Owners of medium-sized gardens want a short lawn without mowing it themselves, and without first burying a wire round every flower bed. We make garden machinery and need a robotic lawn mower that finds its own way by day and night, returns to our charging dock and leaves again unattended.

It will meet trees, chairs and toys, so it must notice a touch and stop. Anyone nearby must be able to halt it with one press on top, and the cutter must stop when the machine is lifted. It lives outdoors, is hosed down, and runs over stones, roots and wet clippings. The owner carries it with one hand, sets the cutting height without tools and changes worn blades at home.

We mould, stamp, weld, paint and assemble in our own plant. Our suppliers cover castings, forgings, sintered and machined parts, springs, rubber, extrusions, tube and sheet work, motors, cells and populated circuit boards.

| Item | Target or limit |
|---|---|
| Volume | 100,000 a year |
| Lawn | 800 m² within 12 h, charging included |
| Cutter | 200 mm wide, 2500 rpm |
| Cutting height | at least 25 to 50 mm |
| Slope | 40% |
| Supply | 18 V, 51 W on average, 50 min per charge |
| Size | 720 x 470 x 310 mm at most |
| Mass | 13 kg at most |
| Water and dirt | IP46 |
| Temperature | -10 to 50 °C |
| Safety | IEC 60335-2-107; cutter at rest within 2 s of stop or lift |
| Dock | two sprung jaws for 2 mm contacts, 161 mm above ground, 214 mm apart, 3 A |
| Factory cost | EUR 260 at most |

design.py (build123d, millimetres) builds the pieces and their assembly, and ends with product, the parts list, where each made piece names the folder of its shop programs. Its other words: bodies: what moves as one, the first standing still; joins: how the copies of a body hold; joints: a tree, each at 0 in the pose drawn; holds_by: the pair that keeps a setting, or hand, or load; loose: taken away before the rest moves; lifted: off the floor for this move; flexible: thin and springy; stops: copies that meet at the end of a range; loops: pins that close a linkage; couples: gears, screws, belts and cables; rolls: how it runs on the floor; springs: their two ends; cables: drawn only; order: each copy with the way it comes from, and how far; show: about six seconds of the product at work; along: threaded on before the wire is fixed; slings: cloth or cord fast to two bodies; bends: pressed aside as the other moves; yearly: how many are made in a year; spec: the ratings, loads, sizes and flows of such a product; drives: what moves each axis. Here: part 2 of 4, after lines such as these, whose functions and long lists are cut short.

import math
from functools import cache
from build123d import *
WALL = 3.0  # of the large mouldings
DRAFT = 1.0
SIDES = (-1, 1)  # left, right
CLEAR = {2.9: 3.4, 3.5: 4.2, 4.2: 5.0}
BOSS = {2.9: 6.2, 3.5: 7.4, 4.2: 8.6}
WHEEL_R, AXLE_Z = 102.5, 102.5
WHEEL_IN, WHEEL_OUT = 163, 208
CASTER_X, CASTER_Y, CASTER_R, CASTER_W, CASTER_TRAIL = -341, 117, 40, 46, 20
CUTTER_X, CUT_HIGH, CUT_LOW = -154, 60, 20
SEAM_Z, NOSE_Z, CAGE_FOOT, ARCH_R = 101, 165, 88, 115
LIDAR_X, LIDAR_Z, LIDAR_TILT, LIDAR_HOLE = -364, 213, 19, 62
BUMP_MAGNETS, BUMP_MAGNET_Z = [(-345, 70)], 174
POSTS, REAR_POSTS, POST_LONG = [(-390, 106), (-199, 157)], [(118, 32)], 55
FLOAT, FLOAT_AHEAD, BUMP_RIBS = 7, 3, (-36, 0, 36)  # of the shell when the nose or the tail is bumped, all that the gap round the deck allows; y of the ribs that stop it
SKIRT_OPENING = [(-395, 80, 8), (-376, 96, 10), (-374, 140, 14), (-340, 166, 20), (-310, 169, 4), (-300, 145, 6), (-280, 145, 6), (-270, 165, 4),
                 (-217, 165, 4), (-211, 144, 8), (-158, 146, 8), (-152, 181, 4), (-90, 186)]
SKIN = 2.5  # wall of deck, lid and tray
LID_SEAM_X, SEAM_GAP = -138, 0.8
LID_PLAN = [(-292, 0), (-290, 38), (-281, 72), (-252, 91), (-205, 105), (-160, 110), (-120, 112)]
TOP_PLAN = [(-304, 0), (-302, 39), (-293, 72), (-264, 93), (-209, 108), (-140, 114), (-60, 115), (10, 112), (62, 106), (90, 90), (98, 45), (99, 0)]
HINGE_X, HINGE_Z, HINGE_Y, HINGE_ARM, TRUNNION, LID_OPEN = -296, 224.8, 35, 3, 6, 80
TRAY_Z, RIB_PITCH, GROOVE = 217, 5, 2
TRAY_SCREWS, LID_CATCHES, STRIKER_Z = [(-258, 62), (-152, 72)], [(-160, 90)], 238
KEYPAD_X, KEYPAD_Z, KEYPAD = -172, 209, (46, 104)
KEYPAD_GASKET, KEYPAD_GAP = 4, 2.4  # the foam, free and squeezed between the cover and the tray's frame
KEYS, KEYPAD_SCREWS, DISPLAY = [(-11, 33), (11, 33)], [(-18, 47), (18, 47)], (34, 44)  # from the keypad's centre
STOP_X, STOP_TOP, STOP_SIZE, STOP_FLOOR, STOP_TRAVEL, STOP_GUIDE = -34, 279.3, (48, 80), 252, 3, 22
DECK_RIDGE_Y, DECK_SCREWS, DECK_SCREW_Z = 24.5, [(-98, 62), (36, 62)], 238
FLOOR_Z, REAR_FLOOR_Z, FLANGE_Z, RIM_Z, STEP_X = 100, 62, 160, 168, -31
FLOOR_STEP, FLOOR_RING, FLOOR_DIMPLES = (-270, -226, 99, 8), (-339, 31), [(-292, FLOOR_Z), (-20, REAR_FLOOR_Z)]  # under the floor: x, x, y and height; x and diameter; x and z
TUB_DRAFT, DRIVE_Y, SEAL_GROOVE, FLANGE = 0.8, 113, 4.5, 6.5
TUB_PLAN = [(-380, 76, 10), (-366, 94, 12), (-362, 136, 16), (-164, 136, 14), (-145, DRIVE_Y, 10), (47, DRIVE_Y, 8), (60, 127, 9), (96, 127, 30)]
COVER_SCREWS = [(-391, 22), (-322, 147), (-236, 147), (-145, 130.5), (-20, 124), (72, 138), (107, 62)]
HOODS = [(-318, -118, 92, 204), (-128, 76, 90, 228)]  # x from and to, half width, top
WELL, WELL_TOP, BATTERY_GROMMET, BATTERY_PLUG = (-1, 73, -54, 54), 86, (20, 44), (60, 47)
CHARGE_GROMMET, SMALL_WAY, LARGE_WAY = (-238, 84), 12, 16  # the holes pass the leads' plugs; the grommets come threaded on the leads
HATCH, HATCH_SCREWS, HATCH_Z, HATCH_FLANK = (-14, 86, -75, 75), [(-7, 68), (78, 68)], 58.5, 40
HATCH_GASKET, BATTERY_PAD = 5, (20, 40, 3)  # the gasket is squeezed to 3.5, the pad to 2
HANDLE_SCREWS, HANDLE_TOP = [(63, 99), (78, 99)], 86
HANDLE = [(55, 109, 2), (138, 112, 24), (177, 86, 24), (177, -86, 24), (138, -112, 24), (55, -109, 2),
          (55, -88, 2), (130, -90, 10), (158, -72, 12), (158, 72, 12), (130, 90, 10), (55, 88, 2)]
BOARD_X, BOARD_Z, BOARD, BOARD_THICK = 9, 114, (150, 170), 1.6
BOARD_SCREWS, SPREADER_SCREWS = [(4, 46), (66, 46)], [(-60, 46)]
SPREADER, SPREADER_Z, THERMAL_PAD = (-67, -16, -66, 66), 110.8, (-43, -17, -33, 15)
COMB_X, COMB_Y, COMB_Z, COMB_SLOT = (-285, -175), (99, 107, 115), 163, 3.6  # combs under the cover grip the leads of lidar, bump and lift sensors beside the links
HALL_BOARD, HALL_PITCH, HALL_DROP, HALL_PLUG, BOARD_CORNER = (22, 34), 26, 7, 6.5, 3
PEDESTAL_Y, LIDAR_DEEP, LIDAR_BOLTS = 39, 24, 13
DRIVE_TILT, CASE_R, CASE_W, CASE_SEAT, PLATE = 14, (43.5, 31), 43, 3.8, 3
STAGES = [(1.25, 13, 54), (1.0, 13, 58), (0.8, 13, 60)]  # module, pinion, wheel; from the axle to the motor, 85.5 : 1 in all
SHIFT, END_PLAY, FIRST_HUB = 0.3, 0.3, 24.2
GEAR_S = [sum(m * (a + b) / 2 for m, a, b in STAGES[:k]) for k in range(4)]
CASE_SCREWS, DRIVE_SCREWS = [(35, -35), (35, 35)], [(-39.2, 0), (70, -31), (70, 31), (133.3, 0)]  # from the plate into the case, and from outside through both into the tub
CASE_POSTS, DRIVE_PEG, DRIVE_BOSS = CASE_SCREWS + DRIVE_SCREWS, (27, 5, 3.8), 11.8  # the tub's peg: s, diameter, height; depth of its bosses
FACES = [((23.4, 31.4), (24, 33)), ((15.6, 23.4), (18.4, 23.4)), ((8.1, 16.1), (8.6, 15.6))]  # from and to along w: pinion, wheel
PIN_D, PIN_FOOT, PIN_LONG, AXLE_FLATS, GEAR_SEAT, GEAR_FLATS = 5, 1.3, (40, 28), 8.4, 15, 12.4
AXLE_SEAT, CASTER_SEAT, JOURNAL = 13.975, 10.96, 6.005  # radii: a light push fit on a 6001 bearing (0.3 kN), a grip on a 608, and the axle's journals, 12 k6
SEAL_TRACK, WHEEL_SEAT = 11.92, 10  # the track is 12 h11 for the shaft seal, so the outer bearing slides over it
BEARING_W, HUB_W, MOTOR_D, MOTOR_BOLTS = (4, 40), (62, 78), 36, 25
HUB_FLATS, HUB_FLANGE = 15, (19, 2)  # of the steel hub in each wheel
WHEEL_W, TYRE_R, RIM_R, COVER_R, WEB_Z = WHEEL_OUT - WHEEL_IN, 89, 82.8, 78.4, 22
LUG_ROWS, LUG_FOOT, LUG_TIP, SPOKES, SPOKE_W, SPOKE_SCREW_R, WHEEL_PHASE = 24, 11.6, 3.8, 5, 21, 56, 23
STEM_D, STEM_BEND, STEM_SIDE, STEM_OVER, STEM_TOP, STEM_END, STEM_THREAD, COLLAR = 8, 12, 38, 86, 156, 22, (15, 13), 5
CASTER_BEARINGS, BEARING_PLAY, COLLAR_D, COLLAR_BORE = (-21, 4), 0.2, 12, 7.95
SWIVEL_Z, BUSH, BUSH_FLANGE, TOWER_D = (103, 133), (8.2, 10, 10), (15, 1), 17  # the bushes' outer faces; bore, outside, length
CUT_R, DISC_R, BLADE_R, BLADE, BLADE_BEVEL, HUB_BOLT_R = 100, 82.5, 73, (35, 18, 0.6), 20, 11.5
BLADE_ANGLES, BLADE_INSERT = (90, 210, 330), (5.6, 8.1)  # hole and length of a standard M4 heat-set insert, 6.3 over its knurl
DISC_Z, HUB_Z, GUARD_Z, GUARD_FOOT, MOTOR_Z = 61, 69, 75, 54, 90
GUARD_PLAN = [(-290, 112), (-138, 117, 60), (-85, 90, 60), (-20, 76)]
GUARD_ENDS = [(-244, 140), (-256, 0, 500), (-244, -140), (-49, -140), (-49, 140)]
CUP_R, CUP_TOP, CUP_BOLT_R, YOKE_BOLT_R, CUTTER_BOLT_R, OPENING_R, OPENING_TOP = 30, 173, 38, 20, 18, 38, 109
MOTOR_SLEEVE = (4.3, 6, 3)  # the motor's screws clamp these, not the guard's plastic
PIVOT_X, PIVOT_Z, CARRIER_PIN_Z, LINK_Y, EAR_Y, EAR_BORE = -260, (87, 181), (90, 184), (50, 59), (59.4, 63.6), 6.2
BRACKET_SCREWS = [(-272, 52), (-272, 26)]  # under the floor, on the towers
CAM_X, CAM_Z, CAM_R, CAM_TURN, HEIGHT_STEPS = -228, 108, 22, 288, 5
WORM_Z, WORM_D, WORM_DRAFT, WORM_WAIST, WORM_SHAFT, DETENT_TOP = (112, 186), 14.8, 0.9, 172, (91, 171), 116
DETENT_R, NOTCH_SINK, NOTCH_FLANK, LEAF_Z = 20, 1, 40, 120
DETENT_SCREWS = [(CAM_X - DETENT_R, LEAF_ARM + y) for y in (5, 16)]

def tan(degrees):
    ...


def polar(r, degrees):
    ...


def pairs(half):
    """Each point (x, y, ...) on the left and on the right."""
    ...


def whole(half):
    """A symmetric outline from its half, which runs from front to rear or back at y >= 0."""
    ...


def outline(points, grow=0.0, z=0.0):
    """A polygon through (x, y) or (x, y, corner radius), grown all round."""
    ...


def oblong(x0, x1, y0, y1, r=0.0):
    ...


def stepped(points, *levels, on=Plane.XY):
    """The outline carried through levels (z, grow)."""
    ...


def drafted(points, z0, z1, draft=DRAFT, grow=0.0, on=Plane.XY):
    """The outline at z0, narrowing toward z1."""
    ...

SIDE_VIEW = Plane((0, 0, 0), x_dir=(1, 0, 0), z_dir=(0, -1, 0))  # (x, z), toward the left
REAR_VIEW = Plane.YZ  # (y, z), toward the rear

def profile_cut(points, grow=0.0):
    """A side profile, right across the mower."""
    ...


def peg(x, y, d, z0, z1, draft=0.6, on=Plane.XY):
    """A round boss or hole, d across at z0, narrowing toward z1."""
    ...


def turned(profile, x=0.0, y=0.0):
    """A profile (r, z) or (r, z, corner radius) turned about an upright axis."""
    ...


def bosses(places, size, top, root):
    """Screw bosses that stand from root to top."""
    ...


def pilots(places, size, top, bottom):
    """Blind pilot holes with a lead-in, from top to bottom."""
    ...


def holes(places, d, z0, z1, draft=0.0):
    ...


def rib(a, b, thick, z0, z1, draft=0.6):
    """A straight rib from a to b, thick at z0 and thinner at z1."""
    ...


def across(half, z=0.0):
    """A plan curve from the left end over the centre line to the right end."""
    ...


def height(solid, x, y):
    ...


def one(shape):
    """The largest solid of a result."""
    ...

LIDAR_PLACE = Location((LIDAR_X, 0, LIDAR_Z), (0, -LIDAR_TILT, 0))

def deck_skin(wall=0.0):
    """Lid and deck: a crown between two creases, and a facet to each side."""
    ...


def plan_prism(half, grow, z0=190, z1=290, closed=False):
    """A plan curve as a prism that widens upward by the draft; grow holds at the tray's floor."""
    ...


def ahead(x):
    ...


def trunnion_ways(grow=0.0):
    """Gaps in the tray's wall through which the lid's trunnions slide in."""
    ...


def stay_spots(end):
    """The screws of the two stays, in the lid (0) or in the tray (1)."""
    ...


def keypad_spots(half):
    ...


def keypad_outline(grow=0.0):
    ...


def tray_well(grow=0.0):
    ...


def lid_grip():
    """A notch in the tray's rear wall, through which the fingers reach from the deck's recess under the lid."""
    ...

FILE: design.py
def make_control_tray():
    floor, hood = TRAY_Z + SKIN, HOODS[0][3]
    lid_edge, grooves = Edge.make_spline(across(LID_PLAN), parameters=list(range(2 * len(LID_PLAN) - 1))), []
    for y in (k * RIB_PITCH for k in range(20)):
        end = min((lid_edge @ (k / 400) for k in range(400)), key=lambda p: abs(p.Y - y)).X
        bed = [(x, height(deck_skin(), x, y) - SKIN - 0.95) for x in (end - 26, end - 13, end - 1)]
        grooves += [drafted([*bed, (end - 1, 250), (end - 26, 250)], s * y - GROOVE / 2, s * y + GROOVE / 2, 0, 0, SIDE_VIEW) for s in (SIDES if y else (1,)) if y != HINGE_Y]
    with BuildPart() as tray:
        add(deck_skin(SKIN + 0.25), clean=False)
        add(one(plan_prism(TOP_PLAN, -0.4, closed=True) & ahead(LID_SEAM_X - 0.1)), mode=Mode.INTERSECT, clean=False)
        add(deck_skin(2 * SKIN + 0.25).cut(tray_well(2.2).cut(*trunnion_ways())), mode=Mode.SUBTRACT, clean=False)
        add([tray_well(), lid_grip(), *grooves], mode=Mode.SUBTRACT, clean=False)
        add([drafted(keypad_outline(3.5), TRAY_Z + 1, hood + KEYPAD_GAP, 0.6).cut(drafted(keypad_outline(1), TRAY_Z + 2, hood, -0.6)),
             *bosses(keypad_spots(KEYPAD_SCREWS), 2.9, KEYPAD_Z + BOARD_THICK, TRAY_Z + 1), *bosses(pairs(LID_CATCHES), 2.9, STRIKER_Z, floor - 1), *bosses(stay_spots(1), 2.9, floor - 11.5, TRAY_Z + 1),
             *(peg(CAM_X + x, y, 1.6, floor + 0.6, floor - 1, -5) for x, y in (polar(24, 180 - k * CAM_TURN / (HEIGHT_STEPS - 1)) for k in range(HEIGHT_STEPS))),  # marks of the five heights
             *holes(keypad_spots(KEYPAD_SCREWS), 7, floor - 1, floor + 1.2, 20), *bosses(pairs(TRAY_SCREWS), 3.5, hood, TRAY_Z + 1)], clean=False)
        add([*(drafted(oblong(HINGE_X - 3.6, HINGE_X + 15, s * HINGE_Y - HINGE_ARM / 2 - 0.2, s * HINGE_Y + HINGE_ARM / 2 + 0.2), 222, 240, 0) for s in SIDES),  # slots for the lid's knuckles
             peg(CAM_X, 0, 17, TRAY_Z - 1, floor + 1, 0), *pilots(pairs(TRAY_SCREWS), 3.5, hood, TRAY_Z), *holes(keypad_spots(KEYS), 12, TRAY_Z - 1, floor + 1),
             drafted(oblong(KEYPAD_X - DISPLAY[0] / 2 + 2, KEYPAD_X + DISPLAY[0] / 2 - 2, 2 - DISPLAY[1] / 2, DISPLAY[1] / 2 - 2, 1), TRAY_Z - 1, floor + 1, 0),
             *pilots(pairs(LID_CATCHES), 2.9, STRIKER_Z, STRIKER_Z - 14), *pilots(stay_spots(1), 2.9, floor, floor - 9.6), *holes(stay_spots(0), 7, TRAY_Z - 1, floor + 1),
             *pilots(keypad_spots(KEYPAD_SCREWS), 2.9, KEYPAD_Z + BOARD_THICK, floor - 0.3)], mode=Mode.SUBTRACT, clean=False)
    return one(tray.part)


def make_key_mat():
    """Two keys on one silicone sheet; its rim stands on the board, and presses a bead against the tray."""
    sheet, board = oblong(-20, 20, -9, 9, 3), KEYPAD_Z + BOARD_THICK - TRAY_Z
    with BuildPart() as mat:
        add([drafted(sheet, board, 0, 2), drafted(sheet, -0.5, 0.8, 2, -0.3).cut(drafted(sheet, -1, 1, -2, -1.5)), *(peg(x, 0, 11.6, 0, 4.5, 3) for x, _ in KEYS)])
        add([drafted(sheet, board - 1, -1, 2, -1.5), *(peg(x, 0, 8.6, -1, 2.5, 3) for x, _ in KEYS)], mode=Mode.SUBTRACT)
        add([peg(x, 0, 3.6, 2.6, -1.2, 3) for x, _ in KEYS])  # plungers
    return mat.part


def make_keypad_gasket():
    with BuildPart() as gasket:
        with BuildSketch():
            add(Face(outline(keypad_outline(4.5))))
            add(Face(outline(keypad_outline(0))), mode=Mode.SUBTRACT)
        extrude(amount=KEYPAD_GASKET)
    return gasket.part


def make_lidar_cap():
    profile = [(24.9, 0), (32, 0), (32, 1.2), (31.6, 2.2), (29.55, 2.8), (26.5, 15, 24), (13, 26.5, 3), (0, 26.5)]
    with BuildPart() as cap:
        add(turned([*profile, (0, 24.2), (12, 24.2, 2), (24, 14, 22), (24.5, 6), (24.5, 2.4)]))
        dimples = [Pos(*polar(r, (k + row % 2 / 2) * 360 / count), z) * Solid.make_sphere(5, Plane((0, 0, 0), x_dir=(*polar(1, (k + row % 2 / 2) * 360 / count), 0), z_dir=(0, 0, 1)))
                   for row, (r, z, count) in enumerate(((32.65, 9.2, 24), (30.85, 15.2, 24), (27.4, 20.2, 24), (23.3, 24.1, 18))) for k in range(count)]
        add(dimples, mode=Mode.SUBTRACT, clean=False)
    return one(cap.part)


# ================================================================ chassis
def drive_plane(side):
    """s toward the motor, w outward from the tub's side."""
    return Plane((0, side * DRIVE_Y, AXLE_Z), x_dir=(-math.cos(math.radians(DRIVE_TILT)), 0, math.sin(math.radians(DRIVE_TILT))), z_dir=(0, side, 0))


def lozenge(grow=0.0, z=0.0):
    """The gear case's outline: two circles and their tangents."""
    (a, b), s = (r + grow for r in CASE_R), GEAR_S[3]
    lean = math.degrees(math.acos((a - b) / s))
    p, q = polar(a, lean), polar(b, lean)
    return Wire([Edge.make_three_point_arc((p[0], p[1], z), (-a, 0, z), (p[0], -p[1], z)), Edge.make_line((p[0], -p[1], z), (s + q[0], -q[1], z)),
                 Edge.make_three_point_arc((s + q[0], -q[1], z), (s + b, 0, z), (s + q[0], q[1], z)), Edge.make_line((s + q[0], q[1], z), (p[0], p[1], z))])


def tub_body(wall=0.0, top=FLANGE_Z + 1):
    lean = lambda z: (z - FLANGE_Z) * tan(TUB_DRAFT) - wall
    side = [(-420, FLOOR_Z), (STEP_X - 10, FLOOR_Z, 8), (STEP_X, REAR_FLOOR_Z, 9), (HANDLE_X - TUB_BEVEL, REAR_FLOOR_Z), (HANDLE_X - TUB_BEVEL + 40, REAR_FLOOR_Z + 40), (130, 200), (-420, 200)]
    x0, x1, y, high = FLOOR_STEP
    steps = [drafted(oblong(x0, x1, s * y, s * 160, 2), FLOOR_Z - 5, FLOOR_Z + high + wall, 3, wall) for s in SIDES]
    return one(one(stepped(whole(TUB_PLAN), (50, lean(50)), (top, lean(top))) & drafted(side, -200, 200, 0, -wall, SIDE_VIEW)).cut(*steps))


def well_body(grow=0.0, foot=REAR_FLOOR_Z - 1):
    return drafted(oblong(*WELL, 4), WELL_TOP + grow, foot, -1, grow)


def ears(z0, z1):
    """The flange's lugs for the cover's screws."""
    return [peg(x, y, 12.4, z0, z1, 0) for x, y in pairs(COVER_SCREWS)]


def drive_posts(side):
    """x and z of each screw that holds a drive, and the face of the floor that its boss stands on or hangs from."""
    spots = [drive_plane(side).from_local_coords((s, t, 0)) for s, t in DRIVE_SCREWS]
    return [(p.X, p.Z, REAR_FLOOR_Z + WALL if p.X > STEP_X else FLOOR_Z + WALL * (p.Z > FLOOR_Z)) for p in spots]


def drive_boss(x, z, floor, side):
    """A boss behind the tub's side; it runs on to the floor, so that it needs no slide inside."""
    way, r = math.copysign(1, z - floor), BOSS[3.5] / 2
    foot, tip, wide = floor - 2 * way, z + way * r, r + abs(z - floor) * tan(DRAFT)
    return one(profile_cut([(x - wide, foot), (x + wide, foot), (x + r, tip, r - 0.1), (x - r, tip, r - 0.1)]) & drafted(oblong(x - 9, x + 9, side * (DRIVE_Y - DRIVE_BOSS), side * (DRIVE_Y + 2)), foot, tip + way, 0.6)
               & drafted(oblong(x - 9, x + 9, 0, side * DRIVE_Y), 50, 170, 0))


def drive_holes(side):
    """In the tub's side: the motor's pilot, the blind holes of the screws, and the slots that hollow their bosses."""
    r = MOTOR_D / 2 + 0.2
    slots = [drafted(oblong(x - 1.3, x + 1.3, floor + math.copysign(0.5, z - floor), z - math.copysign(4, z - floor), 1), -side * (DRIVE_Y - 9), -side * 240, -0.6, 0, SIDE_VIEW) for x, z, floor in drive_posts(side)]
    return [*(drive_plane(side) * hole for hole in (turned([(0, 1), (r + 0.6, 1), (r + 0.6, 0), (r, -0.6), (r - 0.05, -5), (0, -5)], GEAR_S[3], 0), *pilots(DRIVE_SCREWS, 3.5, -0.5, -9))), *slots]


def swivel_bore(x, y):
    """Through a caster's tower: a recess for the collar, and the seats of two bushes."""
    low, high, r, long = SWIVEL_Z[0] + BUSH_FLANGE[1], SWIVEL_Z[1] - BUSH_FLANGE[1], BUSH[1] / 2 - 0.02, BUSH[2] - BUSH_FLANGE[1]
    return turned([(0, FLOOR_Z - 1), (8.1, FLOOR_Z - 1), (8, low), (r + 0.4, low), (r, low + 0.5), (r, low + long), (r - 0.2, low + long + 0.4), (r - 0.3, high - long - 0.4), (r, high - long),
                   (r, high - 0.5), (r + 0.4, high), (r + 0.4, high + 1), (0, high + 1)], x, y)

def make_tub():
    plan, floor, deck = whole(TUB_PLAN), FLOOR_Z + WALL, FLANGE_Z + WALL
    casters, upper_seat = pairs([(CASTER_X, CASTER_Y)]), PIVOT_Z[1] - (FLOOR_Z - PIVOT_Z[0])
    towers, posts = pairs(BRACKET_SCREWS[1:]), [(*post, s) for s in SIDES for post in drive_posts(s)]
    inside = [well_body(WALL), peg(CUTTER_X, 0, 2 * OPENING_R + 5, OPENING_TOP, FLOOR_Z, -0.6), peg(CAM_X, 0, 13, CAM_Z, FLOOR_Z, -0.6),
              *(peg(x, y, d, top, FLOOR_Z, -0.6) for x, y in casters for d, top in ((TOWER_D, SWIVEL_Z[1] - BUSH_FLANGE[1]), (21.6, SWIVEL_Z[0] + 3.6))),
              *(drive_boss(x, z, base, s) for x, z, base, s in posts if z > base),
              *(peg(x, y, 12, upper_seat - 14, FLOOR_Z, -2.5) for x, y in towers), *bosses(towers, 3.5, upper_seat, upper_seat - 15),
              *bosses(pairs(BRACKET_SCREWS[:1]), 3.5, FLOOR_Z + 13, FLOOR_Z), *bosses(pairs(HATCH_SCREWS), 3.5, REAR_FLOOR_Z + 13, REAR_FLOOR_Z),
              *bosses(pairs(HANDLE_SCREWS), 4.2, REAR_FLOOR_Z + 15, REAR_FLOOR_Z), *bosses(pairs(BOARD_SCREWS), 2.9, BOARD_Z, WELL_TOP + 1),
              *bosses(pairs(SPREADER_SCREWS), 2.9, BOARD_Z, SPREADER_Z - 1), *holes(pairs(SPREADER_SCREWS), 8.6, SPREADER_Z, FLOOR_Z, -0.6),
              *(rib((STEP_X - 14, y), (SPREADER[1] - 1, y), 2.6, REAR_FLOOR_Z, SPREADER_Z) for _, y in pairs(SPREADER_SCREWS)), *bosses(DETENT_SCREWS, 2.9, LEAF_Z, FLOOR_Z),
              drafted(oblong(CAM_X - CAM_R - 1, CAM_X - CAM_R + 1.4, -5, 5), FLOOR_Z, CAM_Z, 0.6),  # it bears the wheel's rim under the detent spring
              *(Pos(CAM_X, 0) * Rot(0, 0, 180 + turn) * drafted(oblong(12, 21, s * 2, s * 5), FLOOR_Z, CAM_Z - 0.6, 0) for s, turn in ((-1, 0), (1, CAM_TURN))),  # end stops of the cam
              *(rib((x, s * y), (x, s * 140), 2.2, FLOOR_Z, FLOOR_Z + 24) for x, y in ((-220, 62), (-180, 62), (-138, 62)) for s in SIDES),
              *(rib((-385, s * 64), (-137.6, s * 64), 2.2, FLOOR_Z, FLOOR_Z + 23) for s in SIDES),
              *(rib((x, -140), (x, 140), 2.2, FLOOR_Z, FLOOR_Z + 24) for x in (CASTER_X, -300)),
              *(rib((22, s * 55), (22, s * 118), 2.2, REAR_FLOOR_Z, REAR_FLOOR_Z + 16) for s in SIDES)]
    with BuildPart() as tub:
        add(tub_body())
        add([drafted(plan, FLANGE_Z, RIM_Z, 0.6, FLANGE), *ears(FLANGE_Z, deck), *(b for z in (FLANGE_Z - 5, RIM_Z) for b in bosses(pairs(COVER_SCREWS), 3.5, z, FLANGE_Z + 1))])
        add([*(drafted([(x - 13, y * 0.8), (x + 13, y * 0.8), (x + 13, y * 1.083, 12), (x - 13, y * 1.083, 12)], FLANGE_Z, deck, 0) for x, y in pairs(POSTS[1:])),
             *(drafted([(x + 30, y * 0.72), (x + 30, y * 1.123), (x - 13, y * 1.123, 12), (x - 13, y * 0.72, 12)], FLANGE_Z, deck, 0) for x, y in pairs(POSTS[:1])),
             *(peg(x, y, 20, SEAM_Z + POST_LONG, FLANGE_Z + 1, -1) for x, y in pairs(POSTS)), drafted(oblong(90, 132, -50, 50, 10), FLANGE_Z, deck, 0),
             *(drive_plane(s) * Solid.extrude(Face(lozenge()), (0, 0, -2.4)) & tub_body(-3) for s in SIDES)])  # flat seats of the gear cases
        add([*(drive_boss(x, z, base, s) for x, z, base, s in posts if z < base), *(peg(DRIVE_PEG[0], 0, DRIVE_PEG[1], -1, DRIVE_PEG[2], 2, drive_plane(s)) for s in SIDES),
             peg(CAM_X, 0, 13.4, FLOOR_Z + 1, WORM_SHAFT[0] - 2.6), peg(FLOOR_RING[0], 0, FLOOR_RING[1] + 1.2, FLOOR_Z + 1, FLOOR_Z - 0.5, 20).cut(peg(FLOOR_RING[0], 0, FLOOR_RING[1] - 3, FLOOR_Z + 1, FLOOR_Z - 1, -20))])
        add([rib((SKIRT_OPENING[0][0] + FLOAT - 0.6, y), (TUB_PLAN[0][0] + 2, y), 4.2, FLANGE_Z, SEAM_Z - WALL - 1) for y in BUMP_RIBS])  # they take the skirt's bump
        add(tub_body(WALL, RIM_Z + 1).cut(*inside), mode=Mode.SUBTRACT)
        add([drafted(plan, deck, RIM_Z + 1, -0.6, SEAL_GROOVE).cut(drafted(plan, deck - 1, RIM_Z + 2, 0.6, 0.1)),
             well_body(), peg(*BATTERY_GROMMET, LARGE_WAY, WELL_TOP - 1, WELL_TOP + 4, 0), peg(CUTTER_X, 0, 2 * OPENING_R, OPENING_TOP + 1, FLOOR_Z - 1, -0.6),
             peg(CAM_X, 0, 8.1, WORM_SHAFT[0], CAM_Z + 1, -0.55), peg(CAM_X, 0, 9.4, CAM_Z, CAM_Z - 1, 45), *(swivel_bore(x, y) for x, y in casters),
             *(peg(x, y, 7.2, upper_seat - 16.5, FLOOR_Z - 1, -2.5) for x, y in towers), *pilots(towers, 3.5, upper_seat, upper_seat - 12.5),
             *pilots(pairs(BRACKET_SCREWS[:1]), 3.5, FLOOR_Z, FLOOR_Z + 11), *pilots(pairs(HATCH_SCREWS), 3.5, REAR_FLOOR_Z, REAR_FLOOR_Z + 11),
             *pilots(pairs(HANDLE_SCREWS), 4.2, REAR_FLOOR_Z, REAR_FLOOR_Z + 13), *pilots(pairs(BOARD_SCREWS), 2.9, BOARD_Z, WELL_TOP + 4),
             *pilots(pairs(SPREADER_SCREWS), 2.9, BOARD_Z, floor - 1.1), *pilots(DETENT_SCREWS, 2.9, LEAF_Z, floor),
             *pilots(pairs(COVER_SCREWS), 3.5, RIM_Z, FLANGE_Z - 6), *(peg(x, y, 14.6, SEAM_Z + POST_LONG + WALL, deck + 1, -1) for x, y in pairs(POSTS)),
             *holes(pairs(POSTS + REAR_POSTS), 5.6, 150, deck + 0.5), *holes(pairs([CHARGE_GROMMET]), SMALL_WAY, FLOOR_Z - 1, floor + 1),
             *(hole for s in SIDES for hole in drive_holes(s)), *(peg(x, 0, 6.4, z - 1, z + 0.6, 35) for x, z in FLOOR_DIMPLES)], mode=Mode.SUBTRACT)
    return one(tub.part)


def make_main_seal():
    with BuildPart() as seal:
        with BuildSketch():
            add(Face(outline(whole(TUB_PLAN), SEAL_GROOVE - 0.5)))
            add(Face(outline(whole(TUB_PLAN), 0.5)), mode=Mode.SUBTRACT)
        extrude(amount=4)  # squeezed to 2.8
    return seal.part


def hood_body(wall=0.0):
    parts = [drafted(oblong(x0, x1, -y, y, 18), RIM_Z + 1 - 2 * bool(wall), top - wall, 3, -wall) for x0, x1, y, top in HOODS]
    return one(parts[0].fuse(parts[1]).clean())


# x, y, z of the cover's underside, and turn: under the two bump magnets, under the stop button, and with one sensor over each caster's stem
HALL_SPOTS = [*((x, y, RIM_Z, 0) for x, y in pairs(BUMP_MAGNETS)), (STOP_X, 0, HOODS[1][3] - WALL, 0), *((CASTER_X, s * (CASTER_Y - 7.5), RIM_Z, -90 * s) for s in SIDES)]
VENT, RAIN_GROMMET, LIDAR_GROMMET = (20, 0), (44, 0), (LIDAR_X + 8, 0)


def hall_screws(x=0.0, y=0.0, turn=0.0):
    return [(x + u, y + v) for u, v in (polar(s * HALL_PITCH / 2, 90 + turn) for s in SIDES)]


def lead_comb(x, side):
    """A rib with a slot for each lead; the slots widen at the mouth."""
    foot, r = COMB_Z - 6, COMB_SLOT / 2
    slot = [(0.8 + r, foot - 1), (0.1 + r, foot + 1.5), (r, COMB_Z + r, r - 0.1)]
    slots = [drafted([(side * y + u, *rest) for u, *rest in (*slot, *((-u, *rest) for u, *rest in slot[::-1]))], x - 3, x + 3, 0, 0, REAR_VIEW) for y in COMB_Y]
    return one(rib((x, side * (COMB_Y[0] - 5)), (x, side * (COMB_Y[-1] + 5)), 2.2, RIM_Z + 1, foot).cut(*slots))


def make_inner_cover():
    plan, top, low, high = whole(TUB_PLAN), RIM_Z + WALL, HOODS[0][3], HOODS[1][3]
    feet = [(LIDAR_X + 8, s * PEDESTAL_Y) for s in SIDES]
    with BuildPart() as cover:
        add([drafted(plan, RIM_Z, top, 0, FLANGE), *ears(RIM_Z, top), hood_body()])
        add([drafted(plan, RIM_Z + 1, FLANGE_Z + WALL + 2.8, 1, 3.6).cut(drafted(plan, RIM_Z + 2, FLANGE_Z, -1, 0.9)),  # tongue that presses the seal
             *(peg(x, y, 14, DECK_SCREW_Z, high - 1, -2) for x, y in pairs(DECK_SCREWS)),
             *(drafted(oblong(HINGE_X - 4.4, HINGE_X + 4.4, s * (HINGE_Y + 2.4), s * (HINGE_Y + 5.6)), low - 1, HINGE_Z + 0.6, 0.6) for s in SIDES)])  # saddles of the lid
        add(hood_body(WALL), mode=Mode.SUBTRACT)
        add([peg(CAM_X, 0, 13.4, low - 1, low - 10), peg(CAM_X, 0, 13.4, low - 1, low + 9), *bosses(feet, 3.5, RIM_Z - 10, RIM_Z + 1), *(lead_comb(x, s) for x in COMB_X for s in SIDES),
             *(b for x, y, z, turn in HALL_SPOTS for b in bosses(hall_screws(x, y, turn), 2.9, z - HALL_DROP, z + 1))])
        add([*holes(pairs(COVER_SCREWS), CLEAR[3.5], RIM_Z - 1, top + 1), *(peg(x, y, 9, DECK_SCREW_Z - SKIN, high - WALL - 1, -2) for x, y in pairs(DECK_SCREWS)),
             *holes(pairs(DECK_SCREWS), CLEAR[3.5], high, DECK_SCREW_Z + 1), *holes(pairs(TRAY_SCREWS), CLEAR[3.5], low - WALL - 1, low + 1), *pilots(feet, 3.5, top, RIM_Z - 8),
             turned([(0, low - 11), (4.5, low - 11), (4.5, low - 10), (4.1, low - 9.4), (4.1, low + 8.2), (4.7, low + 9), (4.7, low + 10), (0, low + 10)], CAM_X, 0),
             *(h for x, y, z, turn in HALL_SPOTS for h in pilots(hall_screws(x, y, turn), 2.9, z - HALL_DROP, z + 1.5)),
             *(drafted([(HINGE_X - 2.1, HINGE_Z - 2.1, 2), (HINGE_X + 2.1, HINGE_Z - 2.1, 2), (HINGE_X + 2.3, HINGE_Z + 4), (HINGE_X - 2.3, HINGE_Z + 4)], s * HINGE_Y, s * (HINGE_Y + 8), 0, 0, SIDE_VIEW) for s in SIDES),
             drafted(oblong(KEYPAD_X - 9, KEYPAD_X + 9, -18, 18, 3), low - WALL - 1, low + 1, 0), peg(*LIDAR_GROMMET, SMALL_WAY, RIM_Z - 1, top + 1, 0),
             peg(*RAIN_GROMMET, SMALL_WAY, high - WALL - 1, high + 1, 0), peg(*VENT, 5, high - WALL - 1, high + 1, 0)], mode=Mode.SUBTRACT)
    return one(cover.part)


def hatch_bulge(grow=0.0):
    return drafted(oblong(6, 64, -56, 56, 4), HATCH_Z - 1 + (grow < 0) * 2, HATCH_Z - 5.5 - grow, HATCH_FLANK, grow * math.hypot(1, tan(HATCH_FLANK)) + (grow < 0) * 2 * tan(HATCH_FLANK))


def make_battery_hatch():
    with BuildPart() as hatch:
        add([drafted(oblong(*HATCH, 7), HATCH_Z, HATCH_Z - SKIN, 3), hatch_bulge()])
        add(hatch_bulge(-SKIN) & drafted(oblong(*WELL, 4), HATCH_Z - 4, REAR_FLOOR_Z, -1, -1.6), mode=Mode.SUBTRACT)
        add([drafted(oblong(*WELL, 4), HATCH_Z - 1, REAR_FLOOR_Z - 0.2, 1, out).cut(drafted(oblong(*WELL, 4), HATCH_Z - 2, REAR_FLOOR_Z, -1, out - 2.2)) for out in (9.4, 0.8)])  # two rims, the gasket's channel
        add([*(peg(x, y, 8, HATCH_Z - 1, REAR_FLOOR_Z, 1) for x, y in pairs(HATCH_SCREWS)),
             *(rib((x, WELL[2]), (x, WELL[3]), 2, HATCH_Z - 3.5, REAR_FLOOR_Z) for x in (14, 28, 42, 56))])  # they stiffen the long span, and carry the pack
        add([*holes(pairs(HATCH_SCREWS), CLEAR[3.5], 50, 70), drafted(oblong(26, 46, -20, 20, 3), HATCH_Z - 6, HATCH_Z - 5, 0)], mode=Mode.SUBTRACT)
    return hatch.part


def make_hatch_gasket():
    with BuildPart() as gasket:
        with BuildSketch():
            add(Face(outline(oblong(*WELL, 4), 6.4)))
            add(Face(outline(oblong(*WELL, 4), 1.4)), mode=Mode.SUBTRACT)
        extrude(amount=HATCH_GASKET)
    return gasket.part


def make_battery_pad():
    with BuildPart() as pad:
        with BuildSketch():
            RectangleRounded(*BATTERY_PAD[:2], 3)
        extrude(amount=BATTERY_PAD[2])
    return pad.part


HANDLE_FOOT, HANDLE_X = REAR_FLOOR_Z - 11, 95  # its shoulders bear on the tub's rear wall when the tail is lifted, its feet alone when the mower hangs from it
HANDLE_SEAT = HANDLE_FOOT + 3.4  # of the screws' heads
HANDLE_ROOT, TUB_BEVEL = 4, 4.5  # radius between foot and shoulder, and the bevel of the tub's edge that clears it
HANDLE_NOTCH = [(30, REAR_FLOOR_Z), (HANDLE_X - 0.3, REAR_FLOOR_Z, HANDLE_ROOT), (HANDLE_X + 0.3, 95), (30, 95)]


def handle_body(wall=0.0):
    side = [(50, HANDLE_FOOT), (112, HANDLE_FOOT), (150, REAR_FLOOR_Z), (185, REAR_FLOOR_Z), (185, 100), (50, 100)]
    body = one(drafted(HANDLE, HANDLE_TOP + bool(wall), 50, 1, -wall) & drafted(side, -130, 130, 0, -wall, SIDE_VIEW))
    return body if wall else one(body & stepped(HANDLE, (REAR_FLOOR_Z - 0.5, -3), (REAR_FLOOR_Z + 3.5, 1), (100, 1)).fuse(drafted(oblong(40, side[2][0], -130, 130), 50, 100, 0)))  # the grip's edges are bevelled


def make_handle():
    ribs = [rib((160, y), (180, y), 1.8, 60, HANDLE_TOP - 4) for y in (-48, -16, 16, 48)] + [rib((x, s * 84), (x, s * 116), t, 50, top) for x, t, top in ((HANDLE_X + 1.4, 3, HANDLE_TOP + 2), (126, 2, HANDLE_TOP - 4)) for s in SIDES]
    with BuildPart() as handle:
        add(handle_body())
        add(handle_body(WALL).cut(*ribs, *(peg(x, y, 9.6, REAR_FLOOR_Z + 1, HANDLE_FOOT, -10) for x, y in pairs(HANDLE_SCREWS))), mode=Mode.SUBTRACT)
        add([profile_cut(HANDLE_NOTCH),
             *holes(pairs(HANDLE_SCREWS), CLEAR[4.2], 50, 70), *holes(pairs(HANDLE_SCREWS), 9, HANDLE_SEAT, 50, -1)], mode=Mode.SUBTRACT)
    return one(handle.part)


def make_handle_cap():
    """Welded on, it closes the handle's hollow section."""
    with BuildPart() as cap:
        add(one(drafted(HANDLE, HANDLE_TOP, HANDLE_TOP + 2, 20) & drafted(oblong(HANDLE_X + 0.2, 200, -130, 130), 80, 95, 0)))
        add(one(drafted(HANDLE, HANDLE_TOP + 1, HANDLE_TOP - 1.5, 2, -WALL - 0.2) & drafted(oblong(HANDLE_X + 3.2, 200, -130, 130), 80, 95, 0)))
    return one(cap.part)


def pedestal_body(wall=0.0):
    return one(peg(LIDAR_X + 8, 0, 60 - 2 * wall, RIM_Z + WALL - bool(wall), 215, 2).cut(LIDAR_PLACE * peg(0, 0, 200, -LIDAR_DEEP - wall, 40, 0)))


def lidar_bolts():
    return pairs([(-LIDAR_BOLTS, LIDAR_BOLTS), (LIDAR_BOLTS, LIDAR_BOLTS)])


def lidar_bracket_blank():
    foot, feet = RIM_Z + WALL, [(LIDAR_X + 8, s * PEDESTAL_Y) for s in SIDES]
    with BuildPart() as bracket:
        add([pedestal_body(), drafted(oblong(LIDAR_X, LIDAR_X + 16, -PEDESTAL_Y - 8, PEDESTAL_Y + 8, 4), foot, foot + 3, 2)])
        add([pedestal_body(SKIN), *holes(feet, CLEAR[3.5], foot - 1, foot + 4, -2), peg(*LIDAR_GROMMET, 14, foot, 215, -2)], mode=Mode.SUBTRACT)
    return one(bracket.part)


def make_lidar_bracket():
    with BuildPart() as bracket:
        add(lidar_bracket_blank())
        add([LIDAR_PLACE * hole for hole in holes(lidar_bolts(), 3.4, -LIDAR_DEEP - 3, -LIDAR_DEEP + 1)], mode=Mode.SUBTRACT)
    return one(bracket.part)


def board_blank(size, screws):
    with BuildPart() as board:
        with BuildSketch():
            RectangleRounded(*size, BOARD_CORNER)
            with Locations(*screws):
                Circle(1.6, mode=Mode.SUBTRACT)
        extrude(amount=BOARD_THICK)
    return board.part


def make_main_board():
    return board_blank(BOARD, [(x - BOARD_X, y) for x, y in pairs(BOARD_SCREWS + SPREADER_SCREWS)])


def make_keypad_board():
    return board_blank(KEYPAD, pairs(KEYPAD_SCREWS))


def make_hall_board():
    return board_blank(HALL_BOARD, hall_screws())


def make_heat_spreader():
    with BuildPart() as plate:
        with BuildSketch():
            add(Face(outline(oblong(*SPREADER, 3))))
            with Locations(*pairs(SPREADER_SCREWS)):
                Circle(BOSS[2.9] / 2 + 0.3, mode=Mode.SUBTRACT)
        extrude(amount=2)
    return plate.part


# ================================================================ wheel drives
def gear(module, teeth, shift, z0, z1, backlash=0.1):
    """A spur gear, 20 degrees, with a tooth on +x; each flank is the arc through three points of its involute."""
    pitch, pressure = module * teeth / 2, math.radians(20)
    base, tip, root = pitch * math.cos(pressure), pitch + module * (1 + shift), pitch - module * (1.25 - shift)
    involute = lambda a: math.tan(a) - a
    half = lambda r: math.degrees((math.pi / 2 + 2 * shift * math.tan(pressure) - backlash) / teeth + involute(pressure) - involute(math.acos(min(base / r, 1))))
    radii = [root, pitch + module * shift, tip]
    edges = []
    for k in range(teeth):
        a, b = (360 * n / teeth for n in (k, k + 1))
        up, down = [Vector(*polar(r, a - half(r)), z0) for r in radii], [Vector(*polar(r, a + half(r)), z0) for r in radii[::-1]]
        edges += [Edge.make_three_point_arc(*up), Edge.make_line(up[-1], down[0]), Edge.make_three_point_arc(*down), Edge.make_line(down[-1], (*polar(root, b - half(root)), z0))]
    return Solid.extrude(Face(Wire(edges)), (0, 0, z1 - z0))


def flatted(d, flats, z0, z1, both=True, draft=0):
    """A round with two flats, or with one on +x."""
    return one(peg(0, 0, d, z0, z1, draft) & drafted(oblong(-flats / 2 if both else -d, flats / 2 if both else flats - d / 2, -d, d), z0, z1, draft))


def case_body(wall=0.0):
    body = Solid.make_loft([lozenge(-wall - (w - CASE_SEAT) * tan(DRAFT), w) for w in (CASE_SEAT - bool(wall), CASE_W - wall)], ruled=True)
    return body.fillet(4.5 - wall, body.edges().group_by(Axis.Z)[-1])


def make_gear_case():
    seat = BEARING_W[1]
    posts = [peg(GEAR_S[1], 0, 10, FACES[0][0][1] + END_PLAY, CASE_W, -0.6), *bosses(CASE_POSTS, 3.5, CASE_SEAT - 2, CASE_W),
             peg(GEAR_S[2], 0, 10, FIRST_HUB + 1.2, CASE_W, -0.6), peg(GEAR_S[2], 0, 6.8, FIRST_HUB + END_PLAY, FIRST_HUB + 2, -0.6)]  # its narrow end clears the first gear's gate
    with BuildPart() as case:
        add(case_body())
        add([peg(0, 0, 34.4, CASE_W - 1, 58), peg(0, 0, 49, CASE_W - 1, 55).cut(peg(0, 0, 44.4, CASE_W - 2, 56, -0.6))])
        add(holes(DRIVE_SCREWS, 6.9, CASE_W - 1, CASE_W - 8, -0.6))  # seats of the long screws' heads
        add(case_body(WALL).cut(*posts), mode=Mode.SUBTRACT)
        add(holes(CASE_POSTS, 5.6, PLATE, CASE_SEAT + 1, -1))  # they stand on the plate, and set the gasket's squeeze
        add([turned([(0, seat - 1), (14.5, seat - 1), (14.5, seat + 0.2), (AXLE_SEAT, seat + 0.8), (AXLE_SEAT, seat + 8), (12.8, seat + 8), (12.8, seat + 10), (14, seat + 10), (14, 57.4), (14.5, 58), (14.5, 59), (0, 59)]),
             *(peg(s, 0, PIN_D, 20, PIN_FOOT + long + 0.4, 0) for s, long in zip(GEAR_S[1:3], PIN_LONG)), peg(GEAR_S[2], 0, 4.6, 25, CASE_W - WALL, 1),
             *pilots(CASE_SCREWS, 3.5, PLATE, CASE_SEAT + 17), *holes(CASE_SCREWS, 4, CASE_W + 1, CASE_SEAT + 19.5, 1),
             *holes(DRIVE_SCREWS, 3.8, PLATE - 1, CASE_W, -0.55), *holes(DRIVE_SCREWS, 7.2, CASE_W - 1, CASE_W + 1, -3)], mode=Mode.SUBTRACT)
    return one(case.part)


def make_gear_plate():
    seat, motor = BEARING_W[0], GEAR_S[3]
    lip = Solid.extrude(Face(lozenge(-WALL - 0.2, PLATE - 1), [lozenge(-WALL - 1.8, PLATE - 1)]), (0, 0, 3.6)).cut(*holes(CASE_POSTS, 9.6, 0, 8))
    with BuildPart() as plate:
        add(Solid.extrude(Face(lozenge()), (0, 0, PLATE)))
        add([*lip.solids(), peg(0, 0, 33.4, seat + 8, 1, -0.6), peg(DRIVE_PEG[0], 0, 10.6, DRIVE_PEG[2] + 2.8, 1, -0.6), *(peg(GEAR_S[k], 0, 10, FACES[k][1][0] - END_PLAY, 1, -0.6) for k in (1, 2))])
        add([turned([(0, PLATE - 0.4), (12, PLATE - 0.4), (12, seat), (AXLE_SEAT, seat), (AXLE_SEAT, seat + 7.4), (14.5, seat + 8), (14.5, seat + 9), (0, seat + 9)]),
             *(peg(s, 0, PIN_D - 0.05, PIN_FOOT, 20, 0) for s in GEAR_S[1:3]), *holes(CASE_POSTS, CLEAR[3.5], -1, PLATE + 1), *holes(CASE_SCREWS, 7.1, 0, 2, 45),
             Pos(DRIVE_PEG[0], 0) * drafted(oblong(-3.1, 3.1, -2.56, 2.56, 2.5), -1, DRIVE_PEG[2] + 0.4, 0.6),  # for the tub's peg
             peg(motor, 0, 14.1, -1, PLATE + 1, 0), *holes([(motor, s * MOTOR_BOLTS / 2) for s in SIDES], 3.3, -1, PLATE + 1),
             turned([(19.2, -1), (21.9, -1), (21.9, 1.5), (19.2, 1.5)], motor, 0)], mode=Mode.SUBTRACT)  # groove of the O-ring
    return one(plate.part)


def make_case_gasket():
    with BuildPart() as gasket:
        with BuildSketch():
            add(Face(lozenge(0.4), [lozenge(-WALL)]))
            with Locations(*CASE_POSTS):
                Circle(4.7)
                Circle(2.9, mode=Mode.SUBTRACT)
        extrude(amount=1.2)  # squeezed to 0.8
    return gasket.part


def make_motor_pinion():
    module, teeth, _ = STAGES[2]
    with BuildPart() as pinion:
        add(gear(module, teeth, SHIFT, *FACES[2][0]))
        add(flatted(4.1, 3.6, 5, 18, False), mode=Mode.SUBTRACT)
    return pinion.part


def make_first_gear():
    foot, top = FACES[2][1]
    with BuildPart() as cluster:
        add([gear(STAGES[2][0], STAGES[2][2], -SHIFT, foot, top, 0.15), gear(*STAGES[1][:2], SHIFT, *FACES[1][0]), peg(0, 0, 10, FACES[1][0][1], FIRST_HUB, 5)])
        add([turned([(5.6, foot - 1), (20.5, foot - 1), (20.3, top - 3), (5.8, top - 3)]), *(peg(0, 0, PIN_D + 0.2, (foot + FIRST_HUB) / 2, z, -0.6) for z in (foot - 1, FIRST_HUB + 1))], mode=Mode.SUBTRACT)
    return cluster.part


def make_second_gear():
    """Soaked in oil, it runs on a hardened pin; the case is packed with 15 g of lithium grease."""
    with BuildPart() as cluster:
        add([gear(STAGES[1][0], STAGES[1][2], -SHIFT, *FACES[1][1]), gear(*STAGES[0][:2], SHIFT, *FACES[0][0])])
        add(peg(0, 0, PIN_D + 0.1, 13, 38, 0), mode=Mode.SUBTRACT)
    return cluster.part


def make_axle_gear():
    with BuildPart() as wheel:
        add([gear(STAGES[0][0], STAGES[0][2], -SHIFT, *FACES[0][1], 0.12), peg(0, 0, 22, FACES[0][1][1], BEARING_W[1] - 0.6, 0)])
        add([flatted(GEAR_SEAT + 0.12, GEAR_FLATS + 0.2, 23, 41), *holes([polar(21, 10 + 120 * k) for k in range(3)], 8, 23, 38)], mode=Mode.SUBTRACT)
    return wheel.part


AXLE_END = 90.5
AXLE_PROFILE = [(5.5, BEARING_W[0]), (JOURNAL, BEARING_W[0] + 0.5), (JOURNAL, 12), (8.5, 12), (8.5, 24), (7.5, 24), (7.5, 39.3), (7, BEARING_W[1] - 0.2), (JOURNAL, BEARING_W[1] - 0.2),
                (JOURNAL, BEARING_W[1] + 8), (SEAL_TRACK / 2, BEARING_W[1] + 8.6), (SEAL_TRACK / 2, HUB_W[0] - 0.7), (SEAL_TRACK / 2 - 0.3, HUB_W[0]), (WHEEL_SEAT / 2, HUB_W[0]),
                (WHEEL_SEAT / 2, HUB_W[1] - 1.7), (WHEEL_SEAT / 2 - 0.5, HUB_W[1] - 1.2), (4, HUB_W[1] - 1.2), (4, AXLE_END - 0.8), (3.2, AXLE_END)]
AXLE_MILLED = [(GEAR_FLATS, 24, BEARING_W[1]), (AXLE_FLATS, HUB_W[0], HUB_W[1])]  # across flats, from, to


def make_axle():
    with BuildPart() as axle:
        with BuildSketch(Plane.XZ):
            Polygon((0, BEARING_W[0]), *AXLE_PROFILE, (0, AXLE_END), align=None)
        revolve(axis=Axis.Z)
        add([drafted(oblong(s * flats / 2, s * 10, -10, 10), w0, w1, 0) for flats, w0, w1 in AXLE_MILLED for s in SIDES], mode=Mode.SUBTRACT)
    return axle.part


# ================================================================ wheels and casters
def spoke_spots(r):
    return [polar(r, 360 * k / SPOKES) for k in range(SPOKES)]


HUB_Z0, HUB_Z1 = (w + DRIVE_Y - WHEEL_IN for w in HUB_W)


def hub_body():
    return Rot(0, 0, -WHEEL_PHASE) * one(hexagon(HUB_FLATS, HUB_Z0, HUB_Z1).fuse(peg(0, 0, HUB_FLANGE[0], HUB_Z0, HUB_Z0 + HUB_FLANGE[1], 0)).clean())


def make_wheel_hub():
    """Moulded into the wheel: the nut clamps it to the axle's shoulder, steel on steel."""
    with BuildPart() as hub:
        add(hub_body())
        add(Rot(0, 0, -WHEEL_PHASE) * flatted(WHEEL_SEAT + 0.15, AXLE_FLATS + 0.15, HUB_Z0 - 1, HUB_Z1 + 1), mode=Mode.SUBTRACT)
    return hub.part


def make_wheel_core():
    foot = HUB_Z0 - 2
    with BuildPart() as core:
        with BuildSketch(Plane.XZ):
            Polygon((7.2, foot), (11.2, foot), (11.4, WEB_Z), (RIM_R - 3.7, WEB_Z), (RIM_R - 3.4, 2), (RIM_R - 0.4, 2), (RIM_R, WEB_Z), (RIM_R - 0.4, WHEEL_W - 2),
                    (RIM_R - 3.4, WHEEL_W - 2), (RIM_R - 3.7, WEB_Z + 3.4), (11.4, WEB_Z + 3.4), (11.3, HUB_Z1 - 0.5), (7, HUB_Z1 - 0.5), (7, HUB_Z0), align=None)
        revolve(axis=Axis.Z)
        add([rib(polar(10.4 if a % 72 == 36 else 30, a), polar(RIM_R - 2, a), 2.4, WEB_Z + 1, foot + 0.5) for a in range(12, 360, 24)])
        add(turned([(28.8, WEB_Z + 1), (31.2, WEB_Z + 1), (31, foot + 0.3), (29, foot + 0.3)]))
        add([hub_body(), *holes(spoke_spots(SPOKE_SCREW_R), CLEAR[3.5], WEB_Z - 1, WEB_Z + 5)], mode=Mode.SUBTRACT)
    return core.part


def lug(z0, z1, lean0, lean1):
    """A lug on +x between z0 and z1; its ends lean in by lean0 and lean1."""
    sections = [(TYRE_R - 1, LUG_FOOT / 2, z0, z1), (WHEEL_R, LUG_TIP / 2, z0 + lean0, z1 - lean1)]
    return Solid.make_loft([Wire.make_polygon([(r, -w, a), (r, w, a), (r, w, b), (r, -w, b)]) for r, w, a, b in sections], ruled=True)


def make_tyre():
    rows = [[lug(0.3, 10, 1, 3), lug(17.5, 27.5, 2.2, 2.2), lug(35, WHEEL_W - 0.3, 3, 1)], [lug(5, 15, 1.4, 3), lug(30, 40, 3, 1.4)]]
    with BuildPart() as tyre:
        with BuildSketch(Plane.XZ):
            Polygon((COVER_R + 1.3, 0), (TYRE_R, 0), (TYRE_R, WHEEL_W), (COVER_R + 1.3, WHEEL_W), (COVER_R + 1.3, WHEEL_W - 2), (RIM_R - 0.4, WHEEL_W - 2),
                    (RIM_R, WEB_Z), (RIM_R - 0.4, 2), (COVER_R + 1.3, 2), align=None)
        revolve(axis=Axis.Z)
        add([Rot(0, 0, 360 * k / LUG_ROWS) * each for k in range(LUG_ROWS) for each in rows[k % 2]])
    return tyre.part

def cover_body(wall=0.0):
    """The wheel cover's dish, hub and five raised spokes."""
    foot, top = WEB_Z + 7 - wall, WHEEL_W
    dish = turned([(0, foot), (COVER_R - wall, foot), (COVER_R - 0.3 - wall, top - 2 - wall), (74.5 - wall * 0.2, top - 2 - wall), (67 + wall * 0.3, top - 5.5 - wall), (64, top - 4.5 - wall),
                   (19 - wall, top - 12.5 - wall), (17.6 - wall, top + 1.3 - wall, 2 - wall * 0.7), (0, top + 1.3 - wall)])
    side = [(14, foot + 0.5), (COVER_R + 5, foot + 0.5), (COVER_R + 5, top - 1.6 - wall), (37 + wall * 0.2, top + 0.3 - wall), (14, top - 10 - wall)]
    plan = [(10, -SPOKE_W / 2 + 3.5), (37, -SPOKE_W / 2), (85, -SPOKE_W / 2), (85, SPOKE_W / 2), (37, SPOKE_W / 2), (10, SPOKE_W / 2 - 3.5)]
    spoke = one(one(drafted(side, -20, 20, 0, 0, SIDE_VIEW) & drafted(plan, foot, top + 1, 8, 2.2 - wall)) & peg(0, 0, 2 * (COVER_R - 0.8 - wall), foot, top + 2))
    return one(dish.fuse(*(Rot(0, 0, 360 * k / SPOKES) * spoke for k in range(SPOKES))).clean())


def make_wheel_cover():
    top = WHEEL_W
    flute = [(19.5, top - 8.2), (37, top - 0.4), (COVER_R + 1, top - 2.1), (COVER_R + 1, top + 3), (19.5, top + 3)]
    with BuildPart() as cover:
        add(cover_body())
        add(cover_body(2.2).cut(*bosses(spoke_spots(SPOKE_SCREW_R), 3.5, WEB_Z + 3.4, top)), mode=Mode.SUBTRACT)
        add(bosses(spoke_spots(SPOKE_SCREW_R), 3.5, WEB_Z + 3.4, WEB_Z + 8))
        add([Rot(0, 0, 360 * k / SPOKES) * drafted(flute, y - 0.6, y + 0.6, 0, 0, SIDE_VIEW) for k in range(SPOKES) for y in (-6.8, -3.4, 0, 3.4, 6.8)], mode=Mode.SUBTRACT)
        add([peg(0, 0, 22, top - 3, top + 3, 0), peg(0, 0, 24.6, top + 0.5, top + 3, 0), *pilots(spoke_spots(SPOKE_SCREW_R), 3.5, WEB_Z + 3.4, top - 3.5)], mode=Mode.SUBTRACT)
    return one(cover.part)


def make_hub_cap():
    with BuildPart() as cap:
        with BuildSketch(Plane.XZ):
            Polygon((0, 1.2), (11.6, 1.2), (12.1, 0.8), (12.1, 0), (11.25, 0), (11.25, -2.6), (10.6, -3.4), (9.8, -3.4), (9.7, -0.4), (0, -0.4), align=None)
        revolve(axis=Axis.Z)
    return cap.part


def stem_path():
    """From the top of the swivel over the wheel, down its side and into its bore."""
    return [(0, 0, STEM_TOP), (0, 0, STEM_OVER), (CASTER_TRAIL, -STEM_SIDE, STEM_OVER), (CASTER_TRAIL, -STEM_SIDE, CASTER_R), (CASTER_TRAIL, STEM_END, CASTER_R)]


def make_caster_stem():
    with BuildPart() as stem:
        with BuildLine():
            FilletPolyline(*stem_path(), radius=STEM_BEND)
        with BuildSketch(Plane.XY.offset(STEM_TOP)):
            Circle(STEM_D / 2)
        sweep()
    return stem.part


def make_stem_collar():
    with BuildPart() as collar:
        with BuildSketch(Plane.XZ):
            Polygon((COLLAR_BORE / 2, 0.4), (COLLAR_BORE / 2 + 0.4, 0), (COLLAR_D / 2 - 0.3, 0), (COLLAR_D / 2, 0.3), (COLLAR_D / 2, COLLAR), (COLLAR_BORE / 2, COLLAR), align=None)
        revolve(axis=Axis.Z)
    return collar.part


CASTER_RIM = [(33.6, -21), (34, 0), (33.6, 21)]


def make_caster_core():
    a, b = CASTER_BEARINGS
    with BuildPart() as core:
        with BuildSketch(Plane.XZ):
            Polygon((11.5, a), (CASTER_SEAT, a + 0.6), (CASTER_SEAT, a + 7), (9.9, a + 7), (9.6, b - BEARING_PLAY), (CASTER_SEAT, b - BEARING_PLAY), (CASTER_SEAT, b + 7), (11.4, b + 7.6), (11.6, 21), (14, 21), (14.2, 19), (31, 17), (31, 21), *CASTER_RIM[::-1],
                    (31, -21), (30.4, 14), (14, 16), (13.4, a), align=None)
        revolve(axis=Axis.Z)
        add([rib(polar(13, k * 60), polar(32, k * 60), 2.0, 17, -18) for k in range(6)])
    return core.part


def make_caster_tyre():
    half = CASTER_W / 2
    with BuildPart() as tyre:
        add(turned([(32, -half), (CASTER_R - 1.8, -half, 5), (CASTER_R + 0.3, 0, 90), (CASTER_R - 1.8, half, 5), (32, half), (32, 21), *CASTER_RIM[::-1], (32, -21)]))
        add([Rot(0, 0, 10 * k + 2.5 * s) * drafted(oblong(CASTER_R - 1.1, CASTER_R + 2, -0.8, 0.8), s * 1.5, s * half, -0.6) for s in SIDES for k in range(36)], mode=Mode.SUBTRACT)
    return tyre.part


# ================================================================ cutter and its height setting; built about the cutter's axis
def blade_blank():
    """About its pivot, with the tip on +x."""
    long, wide, thick = BLADE
    with BuildPart() as blank:
        with BuildSketch():
            with Locations((CUT_R - BLADE_R - long / 2, 0)):
                RectangleRounded(long, wide, 0.5)
            Circle(3.15, mode=Mode.SUBTRACT)
        extrude(amount=thick)
    return blank.part


def make_blade():
    long, wide, thick = BLADE
    with BuildPart() as blade:
        add(blade_blank())
        with BuildSketch(Plane.YZ):
            Polygon((-wide / 2, 0), (wide / 2, 0), (0, wide / 2 * tan(BLADE_BEVEL)), align=None)
        extrude(amount=long, both=True, mode=Mode.INTERSECT)
    return blade.part


BLADE_SCREW = [(0, -2.8), (3.4, -2.8), (5, -1.2), (5, 0), (3, 0), (3, 1), (1.5, 1), (1.5, 1.8), (2, 1.8), (2, 8), (0, 8)]
BLADE_SOCKET = (3, 1.9)  # across flats, depth


def make_blade_screw():
    with BuildPart() as screw:
        with BuildSketch(Plane.XZ):
            Polygon(*BLADE_SCREW, align=None)
        revolve(axis=Axis.Z)
        with BuildSketch(Plane.XY.offset(-2.8)):
            RegularPolygon(BLADE_SOCKET[0] / 2, 6, major_radius=False)
        extrude(amount=BLADE_SOCKET[1], mode=Mode.SUBTRACT)
    return screw.part


def blade_spots():
    return [polar(BLADE_R, a) for a in BLADE_ANGLES]


def hub_bolts():
    return [polar(HUB_BOLT_R, a) for a in BLADE_ANGLES]


def make_cutting_disc():
    low = DISC_Z + 0.3
    with BuildPart() as disc:
        with BuildSketch(Plane.XZ):
            Polygon((0, HUB_Z - 7), (6, HUB_Z - 7), (7, HUB_Z - 3), (21, HUB_Z - 3), (49, low), (DISC_R - 1, low), (DISC_R, low + 1), (DISC_R - 0.1, low + 3.6), (49.4, low + 3.6),
                    (21.3, HUB_Z), (4.6, HUB_Z), (4.1, HUB_Z - 0.6), (4.05, HUB_Z - 4.5), (0, HUB_Z - 4.5), align=None)  # it is centred on the motor's shaft
        revolve(axis=Axis.Z)
        add([peg(*polar(DISC_R + 34, a), 2 * 54, low + 1, low - 1, -20) for a in BLADE_ANGLES], mode=Mode.SUBTRACT)  # pockets in which the blades swing
        add([peg(x, y, 11.6, DISC_Z + BLADE_INSERT[1] + 3, DISC_Z, -0.6) for x, y in blade_spots()])
        add([Rot(0, 0, a) * rib((BLADE_R + 1, s * 5), (BLADE_R + 2.5, s * 27), 2.6, low + 1.5, low + 0.2, 10) for a in BLADE_ANGLES for s in SIDES])
        add([*holes(blade_spots(), BLADE_INSERT[0], DISC_Z - 1, DISC_Z + BLADE_INSERT[1] + 1), *holes(blade_spots(), BLADE_INSERT[0] + 0.6, DISC_Z, DISC_Z + 0.6, 45),
             *holes(hub_bolts(), 4.3, HUB_Z - 4, HUB_Z + 1)], mode=Mode.SUBTRACT)
    return disc.part


HUB_PROFILE = [(16, HUB_Z), (16, HUB_Z + 5.5), (15.5, HUB_Z + 6), (8, HUB_Z + 6), (8, HUB_Z + 11.5), (7.5, HUB_Z + 12)]
HUB_PIN_Z, HUB_PIN = HUB_Z + 3, (3, 30)  # a spring pin through hub and shaft drives the disc and keeps it on


def make_disc_hub():
    with BuildPart() as hub:
        with BuildSketch(Plane.XZ):
            Polygon((4, HUB_Z), *HUB_PROFILE, (4, HUB_Z + 12), align=None)
        revolve(axis=Axis.Z)
        add([*holes(hub_bolts(), 4, HUB_Z - 1, HUB_Z + 7), peg(0, HUB_PIN_Z, HUB_PIN[0], -17, 17, 0, REAR_VIEW)], mode=Mode.SUBTRACT)
    return hub.part


def ring_spots(r, count, first=45):
    return [polar(r, first + 360 * k / count) for k in range(count)]


def guard_body(wall=0.0):
    plan, flare = [(x - CUTTER_X, *rest) for x, *rest in whole(GUARD_PLAN)], 14 / (GUARD_Z + 3 - GUARD_FOOT)
    top, foot = GUARD_Z + 3 - wall, GUARD_FOOT - wall
    return stepped(plan, (top, wall * (flare - 1.16)), (foot, (GUARD_Z + 3 - foot) * flare - wall * 1.16))


def guard_tower(wall=0.0):
    return peg(0, 0, 2 * (CUP_R - 2.7 - wall), GUARD_Z + 1 - 2 * bool(wall), MOTOR_Z - wall)


def make_guard():
    with BuildPart() as guard:
        add(guard_body())
        add(Pos(-CUTTER_X, 0) * drafted(GUARD_ENDS, 45, 85, -0.6), mode=Mode.INTERSECT)
        add(guard_tower())
        add([guard_body(3), guard_tower(3).cut(peg(0, 0, 21, MOTOR_Z - 8, MOTOR_Z, -0.6))], mode=Mode.SUBTRACT)
        add([peg(0, 0, 16, MOTOR_Z - 5.5, MOTOR_Z + 1, 0), peg(0, 0, 10, MOTOR_Z - 9, MOTOR_Z, 0), *holes(ring_spots(CUTTER_BOLT_R, 4), MOTOR_SLEEVE[1] - 0.04, MOTOR_Z - 4, MOTOR_Z + 1),
             *holes(ring_spots(CUP_BOLT_R, 4), CLEAR[3.5], GUARD_Z - 1, GUARD_Z + 4)], mode=Mode.SUBTRACT)
    return one(guard.part)


CUP_GROMMET, CUFF_LIP = (15.5, 0), 1.5


def cup_body(wall=0.0):
    return peg(0, 0, 2 * (CUP_R + 0.4 - wall), GUARD_Z + 3 - bool(wall), CUP_TOP - wall, 0.55)


def make_motor_cup():
    foot, bolts = GUARD_Z + 3, ring_spots(CUP_BOLT_R, 4)
    with BuildPart() as cup:
        add([cup_body(), peg(0, 0, 2 * CUP_R + 6, foot, foot + 3.6), *bosses(bolts, 3.5, foot + 13, foot), *(rib(polar(CUP_R - 1, a), polar(CUP_BOLT_R, a), 2.4, foot, foot + 12) for a in range(45, 360, 90)),
             *(peg(0, CARRIER_PIN_Z[0], 12, s * (LINK_Y[0] - 0.3), s * (CUP_R - 2), -1, SIDE_VIEW) for s in SIDES)])
        add(cup_body(2.7).cut(*bosses(ring_spots(YOKE_BOLT_R, 3, 180), 3.5, CUP_TOP - 13, CUP_TOP)), mode=Mode.SUBTRACT)
        add([peg(0, 0, 2 * CUP_R + 0.6, foot - 1, foot + 1.6, 0), *pilots(bolts, 3.5, foot, foot + 11), *pilots(ring_spots(YOKE_BOLT_R, 3, 180), 3.5, CUP_TOP, CUP_TOP - 11),
             turned([(CUP_R - 0.5 - CUFF_LIP, CUP_TOP - CUFF_LIP), (CUP_R + 1, CUP_TOP - CUFF_LIP), (CUP_R + 1, CUP_TOP + 1), (CUP_R - 0.6 - CUFF_LIP, CUP_TOP + 1)]),  # for the bellows' lip
             peg(*CUP_GROMMET, LARGE_WAY, CUP_TOP - 4, CUP_TOP + 1, 0), *(peg(0, CARRIER_PIN_Z[0], 5.92, s * (CUP_R + 0.7), s * LINK_Y[0], 0, SIDE_VIEW) for s in SIDES)], mode=Mode.SUBTRACT)
    return one(cup.part)


def ear(x, z, base, side):
    """A lug with a pin hole at x, z that stands on the level base."""
    tip = z + math.copysign(6.2, z - base)
    lug = profile_cut([(x - 7, base), (x + 7, base), (x + 6.2, tip, 6), (x - 6.2, tip, 6)]) & drafted(oblong(x - 9, x + 9, side * EAR_Y[0], side * EAR_Y[1]), base, 2 * tip - base, 0.55)
    return one(one(lug).cut(peg(x, z, EAR_BORE, -side * LINK_Y[0], -side * (EAR_Y[1] + 1), 0, SIDE_VIEW)))
